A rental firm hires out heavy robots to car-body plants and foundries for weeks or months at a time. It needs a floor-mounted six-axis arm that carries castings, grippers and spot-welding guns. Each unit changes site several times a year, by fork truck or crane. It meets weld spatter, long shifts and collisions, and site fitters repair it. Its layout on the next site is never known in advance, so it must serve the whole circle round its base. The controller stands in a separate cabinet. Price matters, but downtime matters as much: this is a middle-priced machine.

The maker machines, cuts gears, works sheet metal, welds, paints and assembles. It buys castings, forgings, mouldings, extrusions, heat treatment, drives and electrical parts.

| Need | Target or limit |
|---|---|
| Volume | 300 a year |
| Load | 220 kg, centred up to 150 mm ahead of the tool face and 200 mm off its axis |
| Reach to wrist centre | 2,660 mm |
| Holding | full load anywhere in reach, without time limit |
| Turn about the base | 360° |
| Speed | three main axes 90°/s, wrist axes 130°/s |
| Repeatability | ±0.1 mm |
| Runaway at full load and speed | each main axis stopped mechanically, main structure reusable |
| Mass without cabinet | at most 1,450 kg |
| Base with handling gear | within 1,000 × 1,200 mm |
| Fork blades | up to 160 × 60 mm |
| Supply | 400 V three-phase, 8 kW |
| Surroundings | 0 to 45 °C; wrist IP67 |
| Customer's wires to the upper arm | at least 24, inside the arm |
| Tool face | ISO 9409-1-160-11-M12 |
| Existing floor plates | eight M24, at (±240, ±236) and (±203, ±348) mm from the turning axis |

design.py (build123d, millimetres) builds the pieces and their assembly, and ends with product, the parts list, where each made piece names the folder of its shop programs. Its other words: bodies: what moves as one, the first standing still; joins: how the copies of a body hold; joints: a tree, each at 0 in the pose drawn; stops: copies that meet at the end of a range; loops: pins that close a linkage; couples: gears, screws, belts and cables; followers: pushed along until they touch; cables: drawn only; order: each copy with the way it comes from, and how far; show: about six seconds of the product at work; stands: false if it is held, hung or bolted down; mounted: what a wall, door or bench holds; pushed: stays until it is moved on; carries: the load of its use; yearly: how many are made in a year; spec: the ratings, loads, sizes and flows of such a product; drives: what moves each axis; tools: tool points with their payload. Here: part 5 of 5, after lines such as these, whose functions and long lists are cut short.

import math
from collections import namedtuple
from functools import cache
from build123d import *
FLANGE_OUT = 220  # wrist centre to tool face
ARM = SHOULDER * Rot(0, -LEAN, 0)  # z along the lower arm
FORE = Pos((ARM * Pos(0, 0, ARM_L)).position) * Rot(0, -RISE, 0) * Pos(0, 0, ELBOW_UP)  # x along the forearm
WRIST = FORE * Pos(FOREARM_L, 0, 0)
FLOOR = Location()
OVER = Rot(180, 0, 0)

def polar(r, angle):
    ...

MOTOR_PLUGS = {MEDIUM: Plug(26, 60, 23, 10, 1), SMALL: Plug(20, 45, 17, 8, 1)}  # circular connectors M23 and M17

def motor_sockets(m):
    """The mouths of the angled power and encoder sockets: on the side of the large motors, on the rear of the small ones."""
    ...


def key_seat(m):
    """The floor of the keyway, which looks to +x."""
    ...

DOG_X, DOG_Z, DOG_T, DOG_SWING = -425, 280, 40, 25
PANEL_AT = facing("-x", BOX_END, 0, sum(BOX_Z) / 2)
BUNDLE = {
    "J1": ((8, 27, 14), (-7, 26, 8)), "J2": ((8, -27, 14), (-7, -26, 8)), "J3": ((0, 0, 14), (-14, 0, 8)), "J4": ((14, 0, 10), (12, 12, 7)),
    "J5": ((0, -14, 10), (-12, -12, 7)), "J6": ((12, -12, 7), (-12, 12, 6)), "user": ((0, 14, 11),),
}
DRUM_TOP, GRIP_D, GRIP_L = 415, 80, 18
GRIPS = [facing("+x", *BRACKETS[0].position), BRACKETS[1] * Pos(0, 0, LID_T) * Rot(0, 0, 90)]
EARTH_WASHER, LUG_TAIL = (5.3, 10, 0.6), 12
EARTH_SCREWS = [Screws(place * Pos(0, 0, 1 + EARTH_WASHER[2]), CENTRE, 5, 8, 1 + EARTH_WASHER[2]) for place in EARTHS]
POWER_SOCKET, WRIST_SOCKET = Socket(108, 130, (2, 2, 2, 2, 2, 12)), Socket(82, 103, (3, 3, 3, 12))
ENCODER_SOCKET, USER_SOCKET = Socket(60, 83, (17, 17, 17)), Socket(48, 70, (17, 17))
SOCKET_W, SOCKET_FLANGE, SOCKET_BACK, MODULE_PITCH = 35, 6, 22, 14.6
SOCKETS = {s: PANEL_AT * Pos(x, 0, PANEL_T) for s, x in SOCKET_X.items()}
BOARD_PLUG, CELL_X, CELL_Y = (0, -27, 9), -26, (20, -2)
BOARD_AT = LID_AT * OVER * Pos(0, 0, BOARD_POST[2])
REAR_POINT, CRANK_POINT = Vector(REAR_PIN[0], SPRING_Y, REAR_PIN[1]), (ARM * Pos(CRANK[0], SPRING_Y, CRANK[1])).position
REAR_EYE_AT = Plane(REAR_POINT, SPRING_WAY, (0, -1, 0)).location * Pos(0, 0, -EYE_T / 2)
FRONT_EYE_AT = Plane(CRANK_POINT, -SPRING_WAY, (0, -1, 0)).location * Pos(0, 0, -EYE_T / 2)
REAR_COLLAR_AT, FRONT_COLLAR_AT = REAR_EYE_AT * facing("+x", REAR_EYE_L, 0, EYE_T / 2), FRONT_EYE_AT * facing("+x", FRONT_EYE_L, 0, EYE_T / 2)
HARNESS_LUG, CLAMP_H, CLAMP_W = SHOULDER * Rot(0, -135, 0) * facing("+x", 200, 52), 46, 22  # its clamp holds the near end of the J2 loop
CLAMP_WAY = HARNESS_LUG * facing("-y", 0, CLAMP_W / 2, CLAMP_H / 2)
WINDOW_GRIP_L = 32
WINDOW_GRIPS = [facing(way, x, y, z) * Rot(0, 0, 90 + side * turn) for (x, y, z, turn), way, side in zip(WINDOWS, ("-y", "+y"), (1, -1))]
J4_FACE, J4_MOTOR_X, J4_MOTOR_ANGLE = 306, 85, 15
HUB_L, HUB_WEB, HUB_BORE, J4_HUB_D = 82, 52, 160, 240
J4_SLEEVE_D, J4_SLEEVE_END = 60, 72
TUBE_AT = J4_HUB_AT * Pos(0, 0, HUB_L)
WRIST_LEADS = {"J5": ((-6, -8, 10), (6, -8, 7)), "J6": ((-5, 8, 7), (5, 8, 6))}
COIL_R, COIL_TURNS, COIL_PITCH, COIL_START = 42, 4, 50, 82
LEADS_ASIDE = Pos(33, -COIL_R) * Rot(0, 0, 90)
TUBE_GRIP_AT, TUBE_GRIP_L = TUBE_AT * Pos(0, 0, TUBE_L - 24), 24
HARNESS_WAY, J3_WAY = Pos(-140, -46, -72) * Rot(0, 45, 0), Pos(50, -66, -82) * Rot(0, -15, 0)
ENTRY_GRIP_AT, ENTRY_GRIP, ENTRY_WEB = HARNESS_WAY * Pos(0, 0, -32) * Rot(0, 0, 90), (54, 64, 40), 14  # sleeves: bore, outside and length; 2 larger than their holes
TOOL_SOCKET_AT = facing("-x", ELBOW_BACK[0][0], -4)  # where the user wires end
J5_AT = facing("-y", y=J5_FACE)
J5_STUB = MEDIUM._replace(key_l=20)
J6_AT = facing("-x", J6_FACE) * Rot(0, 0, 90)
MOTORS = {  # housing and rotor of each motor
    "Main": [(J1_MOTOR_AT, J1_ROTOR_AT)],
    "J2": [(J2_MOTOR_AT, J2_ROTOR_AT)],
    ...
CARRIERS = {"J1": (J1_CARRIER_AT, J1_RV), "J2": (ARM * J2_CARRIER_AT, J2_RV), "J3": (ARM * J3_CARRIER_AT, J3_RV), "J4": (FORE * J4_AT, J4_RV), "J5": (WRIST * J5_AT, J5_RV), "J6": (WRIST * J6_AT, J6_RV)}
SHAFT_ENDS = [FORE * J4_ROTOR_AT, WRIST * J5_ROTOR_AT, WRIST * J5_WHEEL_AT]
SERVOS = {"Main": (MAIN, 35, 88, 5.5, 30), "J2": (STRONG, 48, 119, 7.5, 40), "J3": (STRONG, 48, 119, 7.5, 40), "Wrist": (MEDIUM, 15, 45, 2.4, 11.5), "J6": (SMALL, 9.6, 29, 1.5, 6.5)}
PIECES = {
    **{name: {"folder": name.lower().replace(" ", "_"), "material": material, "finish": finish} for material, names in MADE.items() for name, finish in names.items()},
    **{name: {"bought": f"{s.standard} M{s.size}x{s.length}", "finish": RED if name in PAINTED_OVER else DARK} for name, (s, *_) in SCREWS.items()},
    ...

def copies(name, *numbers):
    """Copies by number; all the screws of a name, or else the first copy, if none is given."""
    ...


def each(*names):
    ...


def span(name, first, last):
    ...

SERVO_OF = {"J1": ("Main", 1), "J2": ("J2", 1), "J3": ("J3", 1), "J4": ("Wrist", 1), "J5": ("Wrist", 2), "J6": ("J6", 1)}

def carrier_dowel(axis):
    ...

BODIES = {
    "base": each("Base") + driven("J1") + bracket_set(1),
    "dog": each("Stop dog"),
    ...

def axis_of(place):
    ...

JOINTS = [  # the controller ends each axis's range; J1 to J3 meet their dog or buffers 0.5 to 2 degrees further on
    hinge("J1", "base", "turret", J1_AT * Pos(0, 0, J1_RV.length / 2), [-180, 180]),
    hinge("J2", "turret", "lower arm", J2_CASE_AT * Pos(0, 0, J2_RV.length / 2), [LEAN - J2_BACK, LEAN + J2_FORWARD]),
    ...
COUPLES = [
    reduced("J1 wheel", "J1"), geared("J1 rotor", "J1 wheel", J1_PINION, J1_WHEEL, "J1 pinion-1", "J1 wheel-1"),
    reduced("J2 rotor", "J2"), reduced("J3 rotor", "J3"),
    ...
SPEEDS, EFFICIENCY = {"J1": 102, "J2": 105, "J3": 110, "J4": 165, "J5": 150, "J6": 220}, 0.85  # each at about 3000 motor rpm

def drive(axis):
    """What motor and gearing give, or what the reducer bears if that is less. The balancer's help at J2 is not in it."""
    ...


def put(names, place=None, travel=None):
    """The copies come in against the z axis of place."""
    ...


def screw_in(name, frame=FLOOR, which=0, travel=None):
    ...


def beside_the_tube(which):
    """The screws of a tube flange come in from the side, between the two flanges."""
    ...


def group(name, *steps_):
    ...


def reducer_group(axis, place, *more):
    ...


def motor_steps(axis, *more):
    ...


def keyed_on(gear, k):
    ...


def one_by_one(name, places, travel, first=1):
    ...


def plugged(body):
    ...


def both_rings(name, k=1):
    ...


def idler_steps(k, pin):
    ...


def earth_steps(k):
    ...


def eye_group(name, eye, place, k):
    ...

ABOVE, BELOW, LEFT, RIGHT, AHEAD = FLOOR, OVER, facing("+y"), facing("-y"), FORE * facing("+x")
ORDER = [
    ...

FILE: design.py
    group("elbow", put(each("Elbow housing")), *plugged("elbow"),
          put(each("Entry grip"), FORE * HARNESS_WAY * OVER, 50), {"put": each("J3 grommet"), "path": [list(Plane(FORE * J3_WAY).z_dir * 90), [0, 200, 0]]}, put(each("Tool socket"), AHEAD * OVER, 30), screw_in("Tool socket screw", FORE),
          put(["@J3 reducer"], RIGHT, 220), screw_in("J3 case screw", FORE), *motor_steps("J3"),
          put(each("J4 sleeve seal"), AHEAD, 180), put(each("Ring housing O-ring"), AHEAD, 10), put(["@J4 drive"], AHEAD, 160), screw_in("Ring screw", FORE),
          *motor_steps("J4", *keyed_on("Wrist pinion-1", 1)), {"put": copies("Wrist motor plug", 1, 2), "path": [[0, -12, 0], list(Plane(AHEAD).z_dir * -80)]},
          put(each("Motor cover"), LEFT, 200), screw_in("Motor cover screw", FORE), put(each("Cable post"), FORE, 20), screw_in("Post screw", FORE)),
    put(["@elbow"], LEFT, 150), screw_in("J3 carrier screw", ARM),
    put(each("J4 sleeve O-ring"), AHEAD, 50), put(each("J4 sleeve"), AHEAD, 330), screw_in("J4 sleeve screw", FORE),
    put(copies("Tube dowel", 1), AHEAD, 20), put(each("Forearm tube"), AHEAD, 30), *beside_the_tube(0), put(each("Tube grip"), AHEAD, 70), put(copies("Tube dowel", 2), AHEAD, 20),
    reducer_group("J6", WRIST * J6_AT),
    group("wrist body", put(each("Wrist body")), put(["@J6 reducer"], AHEAD, 80), screw_in("J6 case screw", WRIST), *motor_steps("J6"),
          {"put": copies("J6 motor plug", 1, 2), "path": [[0, 10, 0], list(Plane(AHEAD).z_dir * -50)]}, *plugged("wrist"), put(each("Body gasket"), AHEAD * OVER, 20), put(each("Body lid"), AHEAD * OVER, 20), screw_in("Body lid screw", WRIST)),
    reducer_group("J5", WRIST * J5_AT, put(each("J5 wheel key"), SHAFT_ENDS[2] * key_seat(J5_STUB), 20)),
    group("gear cover", put(each("Gear cover")), *idler_steps(1, "Front idler pin"), *idler_steps(2, "Rear idler pin"), *plugged("forearm")),
    group("trunnion", put(each("Trunnion")), put(both_rings("J5 bearing"), RIGHT, 40)),
    group("wrist", put(each("Wrist fork")), put(each("J5 seal"), LEFT, 50), put(["@wrist body"], AHEAD, 280),
          put(["@J5 reducer"], RIGHT, 90), screw_in("J5 case screw", WRIST), screw_in("J5 carrier screw", WRIST), put(["@trunnion"], LEFT, 60), screw_in("Trunnion screw", WRIST),
          *keyed_on("J5 wheel-1", 3), put(both_rings("J5 wheel bearing"), RIGHT, 20), *motor_steps("J5", *keyed_on("Wrist pinion-2", 2)),
          {"put": copies("Wrist motor plug", 3, 4), "path": [list(Plane(AHEAD).z_dir * -11), [0, 120, 0]]}, put(copies("Dowel", 1, 2), RIGHT, 20),
          put(each("Gear gasket"), RIGHT, 50), put(["@gear cover"], RIGHT, 50), screw_in("Cover screw", WRIST), put(each("Cable gasket"), LEFT, 20), put(each("Cable cover"), LEFT, 20), screw_in("Cover screw", WRIST, 1)),
    put(["@wrist"], AHEAD, 30), *beside_the_tube(1), put(each("Tool flange"), AHEAD, 20), screw_in("Flange screw", WRIST), put(each("Flange sealing cap"), AHEAD, 20),
    put(copies("Balancer pin", 1, 2), RIGHT, 70), put(each("Pin screw"), RIGHT, 170),
    eye_group("rear eye", "Rear eye", REAR_EYE_AT, 1), eye_group("front eye", "Front eye", FRONT_EYE_AT, 2),
    group("balancer", put(each("Gas spring plunger", "Gas spring barrel")), *one_by_one("Balancer collar", (REAR_COLLAR_AT * OVER, FRONT_COLLAR_AT * OVER), 70),
          put(["@rear eye"], REAR_COLLAR_AT * OVER, 30), put(["@front eye"], FRONT_COLLAR_AT * OVER, 30)),
    put(["@balancer"], RIGHT, 200), put(copies("Pin cap", 1, 2), RIGHT, 20), put(each("Cap screw"), RIGHT, 20),
    group("battery lid", put(each("Battery lid")), put(span("Board post", 1, 4), LEFT, 10), put(each("Battery board"), LEFT, 10), screw_in("Board screw")),
    put(["@battery lid"], RIGHT, 30), screw_in("Lid screw"),
    group("connector plate", put(each("Connector plate")), put(each("Power socket", "Panel socket", "Encoder socket", "User socket"), PANEL_AT, 30), put(each("Socket screw"), PANEL_AT, 15), *earth_steps(1)),
    put(["@connector plate"], PANEL_AT, 40), screw_in("Plate screw"), put(each("Base tray"), BELOW, 20), screw_in("Tray screw"),
]


# ---------------------------------------------------------------- harness
def station(frame, point, way, across=(0, 1, 0)):
    """A place that the cables pass along way, side by side along across."""
    way, across = Vector(way).normalized(), Vector(across)
    return frame * Plane(point, across - way * across.dot(way), way).location


def lead(d, finish, *passes):
    return {"d": d, "finish": finish, "through": [[body, list(at.position), axis_of(at)] for body, at in passes]}


def along(route, u, v=0):
    return [(body, at * Pos(u, v)) for body, at in route]


def gripped(body, place, length):
    return [(body, place), (body, place * Pos(0, 0, length))]


def round_about(frame, centre, r, angle, z, rise=0):
    """A station on an anticlockwise circle about the z axis of frame, with the cables side by side toward its centre."""
    x, y = polar(r, angle)
    return station(frame, (centre[0] + x, centre[1] + y, z), (*polar(1, angle + 90), rise), (*polar(-1, angle), 0))


def into_motor(axis, k, body):
    name, number = SERVO_OF[axis]
    m = SERVOS[name][0]
    return body, MOTORS[name][number - 1][0] * motor_sockets(m)[k] * Pos(0, 0, MOTOR_PLUGS[m].length if m in MOTOR_PLUGS else 0) * OVER


def from_panel(socket, u=0, v=0):
    return "base", SOCKETS[socket] * Pos(u, v, -SOCKET_BACK) * OVER


def panel_end(name, k):
    """Where the power (0) or encoder lead (1) of an axis, or the user's cable, leaves its socket."""
    if name == "user":
        return from_panel(USER_SOCKET)
    wrist, row = divmod(list(SERVO_OF).index(name), 3)
    return from_panel(ENCODER_SOCKET, 16 * wrist - 8, 14 * row - 8) if k else from_panel(WRIST_SOCKET if wrist else POWER_SOCKET, 0, 22 * row - 22)


POWER, SIGNAL = "black rubber", "#3a3d40 plastic"
SLACK_R, SLACK_Z, SLACK_BEND, RISER_R = 180, 54, 62, 100  # the turn on the tray, the bend toward the middle, and that up into the sleeve
COLUMN = [
    *gripped("base", GRIPS[0] * Pos(0, 0, 4 - GRIP_L), GRIP_L),
    *[("base", round_about(FLOOR, (0, 0), SLACK_R, *place)) for place in ((215, 82, -0.2), (270, SLACK_Z), (330, SLACK_Z), (30, SLACK_Z), (90, SLACK_Z), (148, SLACK_Z))],
    *[("base", round_about(FLOOR, (-RISER_R, SLACK_BEND), SLACK_BEND, angle, SLACK_Z)) for angle in (210, 270)],
    ("base", station(FLOOR, (0, 0, SLACK_Z + RISER_R), (0, 0, 1))), *gripped("turret", GRIPS[1] * Pos(0, 0, 4 - GRIP_L), GRIP_L),
]
UP_THE_ARM = [  # each loop is gripped at both ends; full travel takes 700 of the one at J2 and 790 of the one at J3
    ("turret", station(FLOOR, (30, 10, 640), (0.25, 0.15, 1))), *gripped("turret", CLAMP_WAY, CLAMP_W),
    ("turret", station(FLOOR, (165, 105, 950), (-0.35, 0.55, 0.8))), ("turret", station(FLOOR, (100, 160, 1065), (-0.3, 0, 1))),
    ("lower arm", station(FLOOR, (110, 45, 1165), (0.4, -1, -0.05), (0, 0, 1))), *gripped("lower arm", ARM * WINDOW_GRIPS[0] * Pos(0, 0, -WINDOW_GRIP_L / 2), WINDOW_GRIP_L),
    ("lower arm", station(ARM, (60, -320, 520), (0, -0.15, 1))), ("lower arm", station(ARM, (56, -348, 672), (0, 0.05, 1))),
    *gripped("lower arm", ARM * WINDOW_GRIPS[1] * Pos(0, 0, -WINDOW_GRIP_L / 2), WINDOW_GRIP_L),
    ("lower arm", station(ARM, (-100, -85, 800), (-1, 0.4, 0), (0, 1, -1))), ("elbow", station(FORE, (-335, -40, -345), (-0.1, 0.05, 1))),
    *gripped("elbow", FORE * ENTRY_GRIP_AT, ENTRY_WEB),
]
TO_J3 = [("elbow", station(FORE * J3_WAY, (0, 0, 0), (0, 0, -1))), ("elbow", station(FORE, (96, -66, -176), (0.5, 0.2, -1), (-0.5, 1, 0))), ("elbow", station(FORE, (118, 0, -228), (0, 1, -0.1), (0, 0, 1)))]
COIL_AT = FORE * TUBE_AT * Pos(0, 0, COIL_START)
DOWN_THE_FOREARM = [
    ("elbow", station(FORE, (J4_SLEEVE_END - 6, 0, 0), (1, 0, 0), (0, 0, 1))), ("forearm", station(FORE, (J4_FACE + HUB_WEB, 0, 0), (1, 0, 0), (0, 0, 1))),
    ("forearm", station(COIL_AT, (-28, -5, -56), (-0.9, -0.8, 1), (1, 1, 0))),
    *[("forearm", round_about(COIL_AT, (0, 0), COIL_R, 90 * (k - 1), COIL_PITCH * k / 4, COIL_PITCH / (2 * math.pi * COIL_R))) for k in range(4 * COIL_TURNS + 1)],
    *gripped("forearm", FORE * TUBE_GRIP_AT * LEADS_ASIDE, TUBE_GRIP_L),
]
TO_J5 = [("forearm", station(WRIST, (-480, 42, -47), (1, 0.15, 0))), ("forearm", station(WRIST, (-462, 56, 6), (1, 0.3, 1)))]
TO_J6 = [
    ("forearm", station(WRIST, (-430, 50, 0), (1, 0.6, 0), (0, 0, 1))), ("forearm", station(WRIST, (-320, 146, 0), (1, 0.25, 0), (0, 0, 1))), ("forearm", station(WRIST, (-34, 166, 0), (1, 0, 0), (0, 0, 1))),
    ("forearm", station(WRIST, (2, 134, 0), (0.1, -1, 0), (0, 0, 1))), ("wrist", station(WRIST, (7, 98, 0), (0, -1, 0), (0, 0, 1))),
]


def up_the_column(name, k, *onward):
    x, y, d = BUNDLE[name][k]
    return lead(d, SIGNAL if k or name == "user" else POWER, panel_end(name, k), *along(COLUMN, x, y), *onward)


def up_the_arm(name, k, *onward):
    return up_the_column(name, k, *along(UP_THE_ARM, *BUNDLE[name][k][:2]), *onward)

# Rails, all from the controller's cabinet, which holds the breaker, the fuses, the six drives and the two-channel stop circuit that cuts their torque and the brakes' supply:
#   motor phases, 3 x 400 V PWM and earth: J1 4 mm2 (21 A, 52 A peak, which its drive must cap at 38 A to spare reducer and stop dog), J2 and J3 4 mm2 (26 A, 65 A peak), on nine 70 A poles of the power socket;
#     J4 and J5 1.5 mm2 (7 A, 20 A peak), J6 0.75 mm2 (4.5 A, 13 A peak), on the nine 40 A poles of the panel socket
#   earth: 6 mm2 from the power socket to the base's stud; turret, elbow, fork and wrist body through the earth core of the motor on their bare faces;
#     the lower arm holds only sheathed cables
#   brakes: 24 V DC, up to 2 A each, one output of each drive; a pair in each power lead, on the 12-pole module of its socket
#   encoders and winding sensors: 5 V DC, 0.2 A each, one serial input of each drive, eight poles each of the encoder socket; 3.6 V from the battery board keeps the count of turns
#   user wires: 32 x 0.2 mm2, 24 V, from the user socket to the tool socket on the elbow
# Each motor has its own two torsion-rated leads, unbroken from the base's sockets to its plugs. Only the plugs of J4 to J6, which lie inside the castings, are drawn
CABLES = [
    up_the_column("J1", 0, ("turret", station(FLOOR, (-102, 44, 545), (-0.75, 0.65, 0.7))), into_motor("J1", 0, "turret")),
    up_the_column("J1", 1, ("turret", station(FLOOR, (-134, 50, 525), (-0.6, 0.85, 0.45))), into_motor("J1", 1, "turret")),
    up_the_column("J2", 0, ("turret", station(FLOOR, (72, 70, 610), (0.4, 0.7, 0.7))), ("turret", station(FLOOR, (140, 172, 684), (0.9, 0.6, 0.15))), into_motor("J2", 0, "turret")),
    up_the_column("J2", 1, ("turret", station(FLOOR, (76, 76, 575), (0.4, 0.8, 0.55))), ("turret", station(FLOOR, (140, 190, 638), (0.8, 0.7, 0.1))), into_motor("J2", 1, "turret")),
    *[up_the_arm("J3", k, *along(TO_J3, u), into_motor("J3", k, "elbow")) for k, u in enumerate((-7, 7))],
    *[up_the_arm("J4", k, into_motor("J4", k, "elbow")) for k in (0, 1)],
    *[up_the_arm("J5", k, *along(DOWN_THE_FOREARM, u, v), TO_J5[k], into_motor("J5", 1 - k, "forearm")) for k, (u, v, _) in enumerate(WRIST_LEADS["J5"])],
    *[up_the_arm("J6", k, *along(DOWN_THE_FOREARM, u, v), *along(TO_J6, u), ("wrist", station(WRIST, (-36, 65, 4.6 * u), (-1, 0, 0.09 * u))), into_motor("J6", k, "wrist")) for k, (u, v, _) in enumerate(WRIST_LEADS["J6"])],
    up_the_arm("user", 0, ("elbow", station(FORE, (-138, -30, -28), (0, 0.55, 1))), ("elbow", FORE * TOOL_SOCKET_AT * Pos(0, -12, -SOCKET_BACK))),
    lead(5, SIGNAL, from_panel(ENCODER_SOCKET, 0, -24), ("base", station(FLOOR, (-380, -30, 158), (1, -0.7, 0))), ("base", station(FLOOR, (-280, -84, 154), (1, -0.3, 0))),
         ("base", station(FLOOR, (-80, -150, 140), (1, -0.6, -0.1))), ("base", BOARD_AT * Pos(BOARD_PLUG) * OVER)),
    lead(4, "#8aa818 plastic", from_panel(POWER_SOCKET, 0, -44), ("base", station(FLOOR, (-280, -110, 152), (1, 0, 0))), ("base", station(FLOOR, (-150, -100, 138), (1, 0.1, 0))), ("base", EARTH_SCREWS[1].at * Pos(0, LUG_TAIL, 0) * OVER)),
]


product = {
    "name": "Heavy-payload six-axis robot arm, 220 kg at 2660 mm",
    "yearly": 300,
    "pieces": PIECES,
    "bodies": BODIES,
    "joins": [
        ["Tube dowel-1", "J4 hub-1", "press"], ["Tube dowel-2", "Forearm tube-1", "press"], ["Dowel-1", "Wrist fork-1", "press"], ["Dowel-2", "Wrist fork-1", "press"],
        ["J1 seal-1", "Turret-1", "press"], ["J5 seal-1", "Wrist fork-1", "press"], ["J4 sleeve seal-1", "Elbow housing-1", "press"],
        ["Hub sealing cap-1", "Lower arm-1", "press"], ["Flange sealing cap-1", "Tool flange-1", "press"],
        *[[f"Harness grip-{k}", f"Harness bracket-{k}", "press"] for k in (1, 2)], *[[f"Window grip-{k}", "Lower arm-1", "press"] for k in (1, 2)],
        ["Entry grip-1", "Elbow housing-1", "press"], ["J3 grommet-1", "Elbow housing-1", "press"], ["Tube grip-1", "Forearm tube-1", "press"],
        ["Eye bearing outer-1", "Rear eye-1", "press"], ["Eye bearing outer-2", "Front eye-1", "press"], ["Balancer pin-1", "Turret-1", "press"], ["Balancer pin-2", "Lower arm-1", "press"],
        *[[f"{axis} wheel bearing inner-1", f"{axis} reducer input-1", "press"] for axis in ("J1", "J4")],
        ["J1 wheel bearing outer-1", "Turret-1", "press"], ["J4 wheel bearing outer-1", "Elbow housing-1", "press"],
        ["J5 wheel bearing inner-1", "J5 wheel-1", "press"], ["J5 wheel bearing outer-1", "Gear cover-1", "press"],
        ["J4 hub-1", "J4 bearing inner-1", "press"], ["J4 hub-1", "J4 reducer carrier-1", "press"], ["J4 bearing outer-1", "Ring housing-1", "press"],
        *[[*carrier_dowel(axis), f"{axis} reducer carrier-1", "press"] for axis in CARRIERS],
        ["J5 bearing outer-1", "Wrist fork-1", "press"], ["J5 bearing inner-1", "Trunnion-1", "press"],
        *[[f"Idler bearing outer-{k}", f"Idler-{k}", "press"] for k in (1, 2)],
        ["Idler bearing inner-1", "Front idler pin-1", "press"], ["Idler bearing inner-2", "Rear idler pin-1", "press"],
    ],
    "joints": JOINTS,
    "loops": [{"between": ["barrel", "lower arm"], "at": list(CRANK_POINT), "axis": [0, 1, 0]}],
    "couples": COUPLES,
    "followers": [{"joint": "dog", "between": ["Stop dog-1", "Stop peg-1"], "pushed": True}],
    "stops": [{"joint": "dog", "at": side * DOG_SWING, "between": ["Stop dog-1", "Base-1"]} for side in (1, -1)],
    "drives": [drive(axis) for axis in SPEEDS],
    "tools": [{"on": "Tool flange-1", "at": list((WRIST * Pos(FLANGE_OUT, 0, 0)).position), "payload_kg": 220}],
    "carries": [{"on": ["Tool flange-1"], "newtons": 2160}],
    "cables": CABLES,
    "order": ORDER,
    "show": [
        {"move": {"J1": -45, "J2": 55, "J3": 5, "J5": 50}, "seconds": 1.4},
        {"move": {"J2": 25, "J3": -5, "J5": 90, "J6": 90}, "seconds": 0.9},
        {"move": {"J1": 70, "J4": 90, "J5": 40, "J6": -120}, "seconds": 1.8},
        {"move": {"J2": 60, "J3": -30, "J4": 180, "J5": -45}, "seconds": 1.1},
        {"move": {"J1": 0, "J2": 0, "J3": 0, "J4": 0, "J5": 0, "J6": 0}, "seconds": 1.8},
    ],
    "stands": False,
    "mounted": ["Base-1"],  # by eight M24 anchors, which belong to the floor
    "spec": {"grams": 1150000, "volts": 400, "watts": 8000, "mates": [["Tool flange-1", "PCD 160"]]},
}
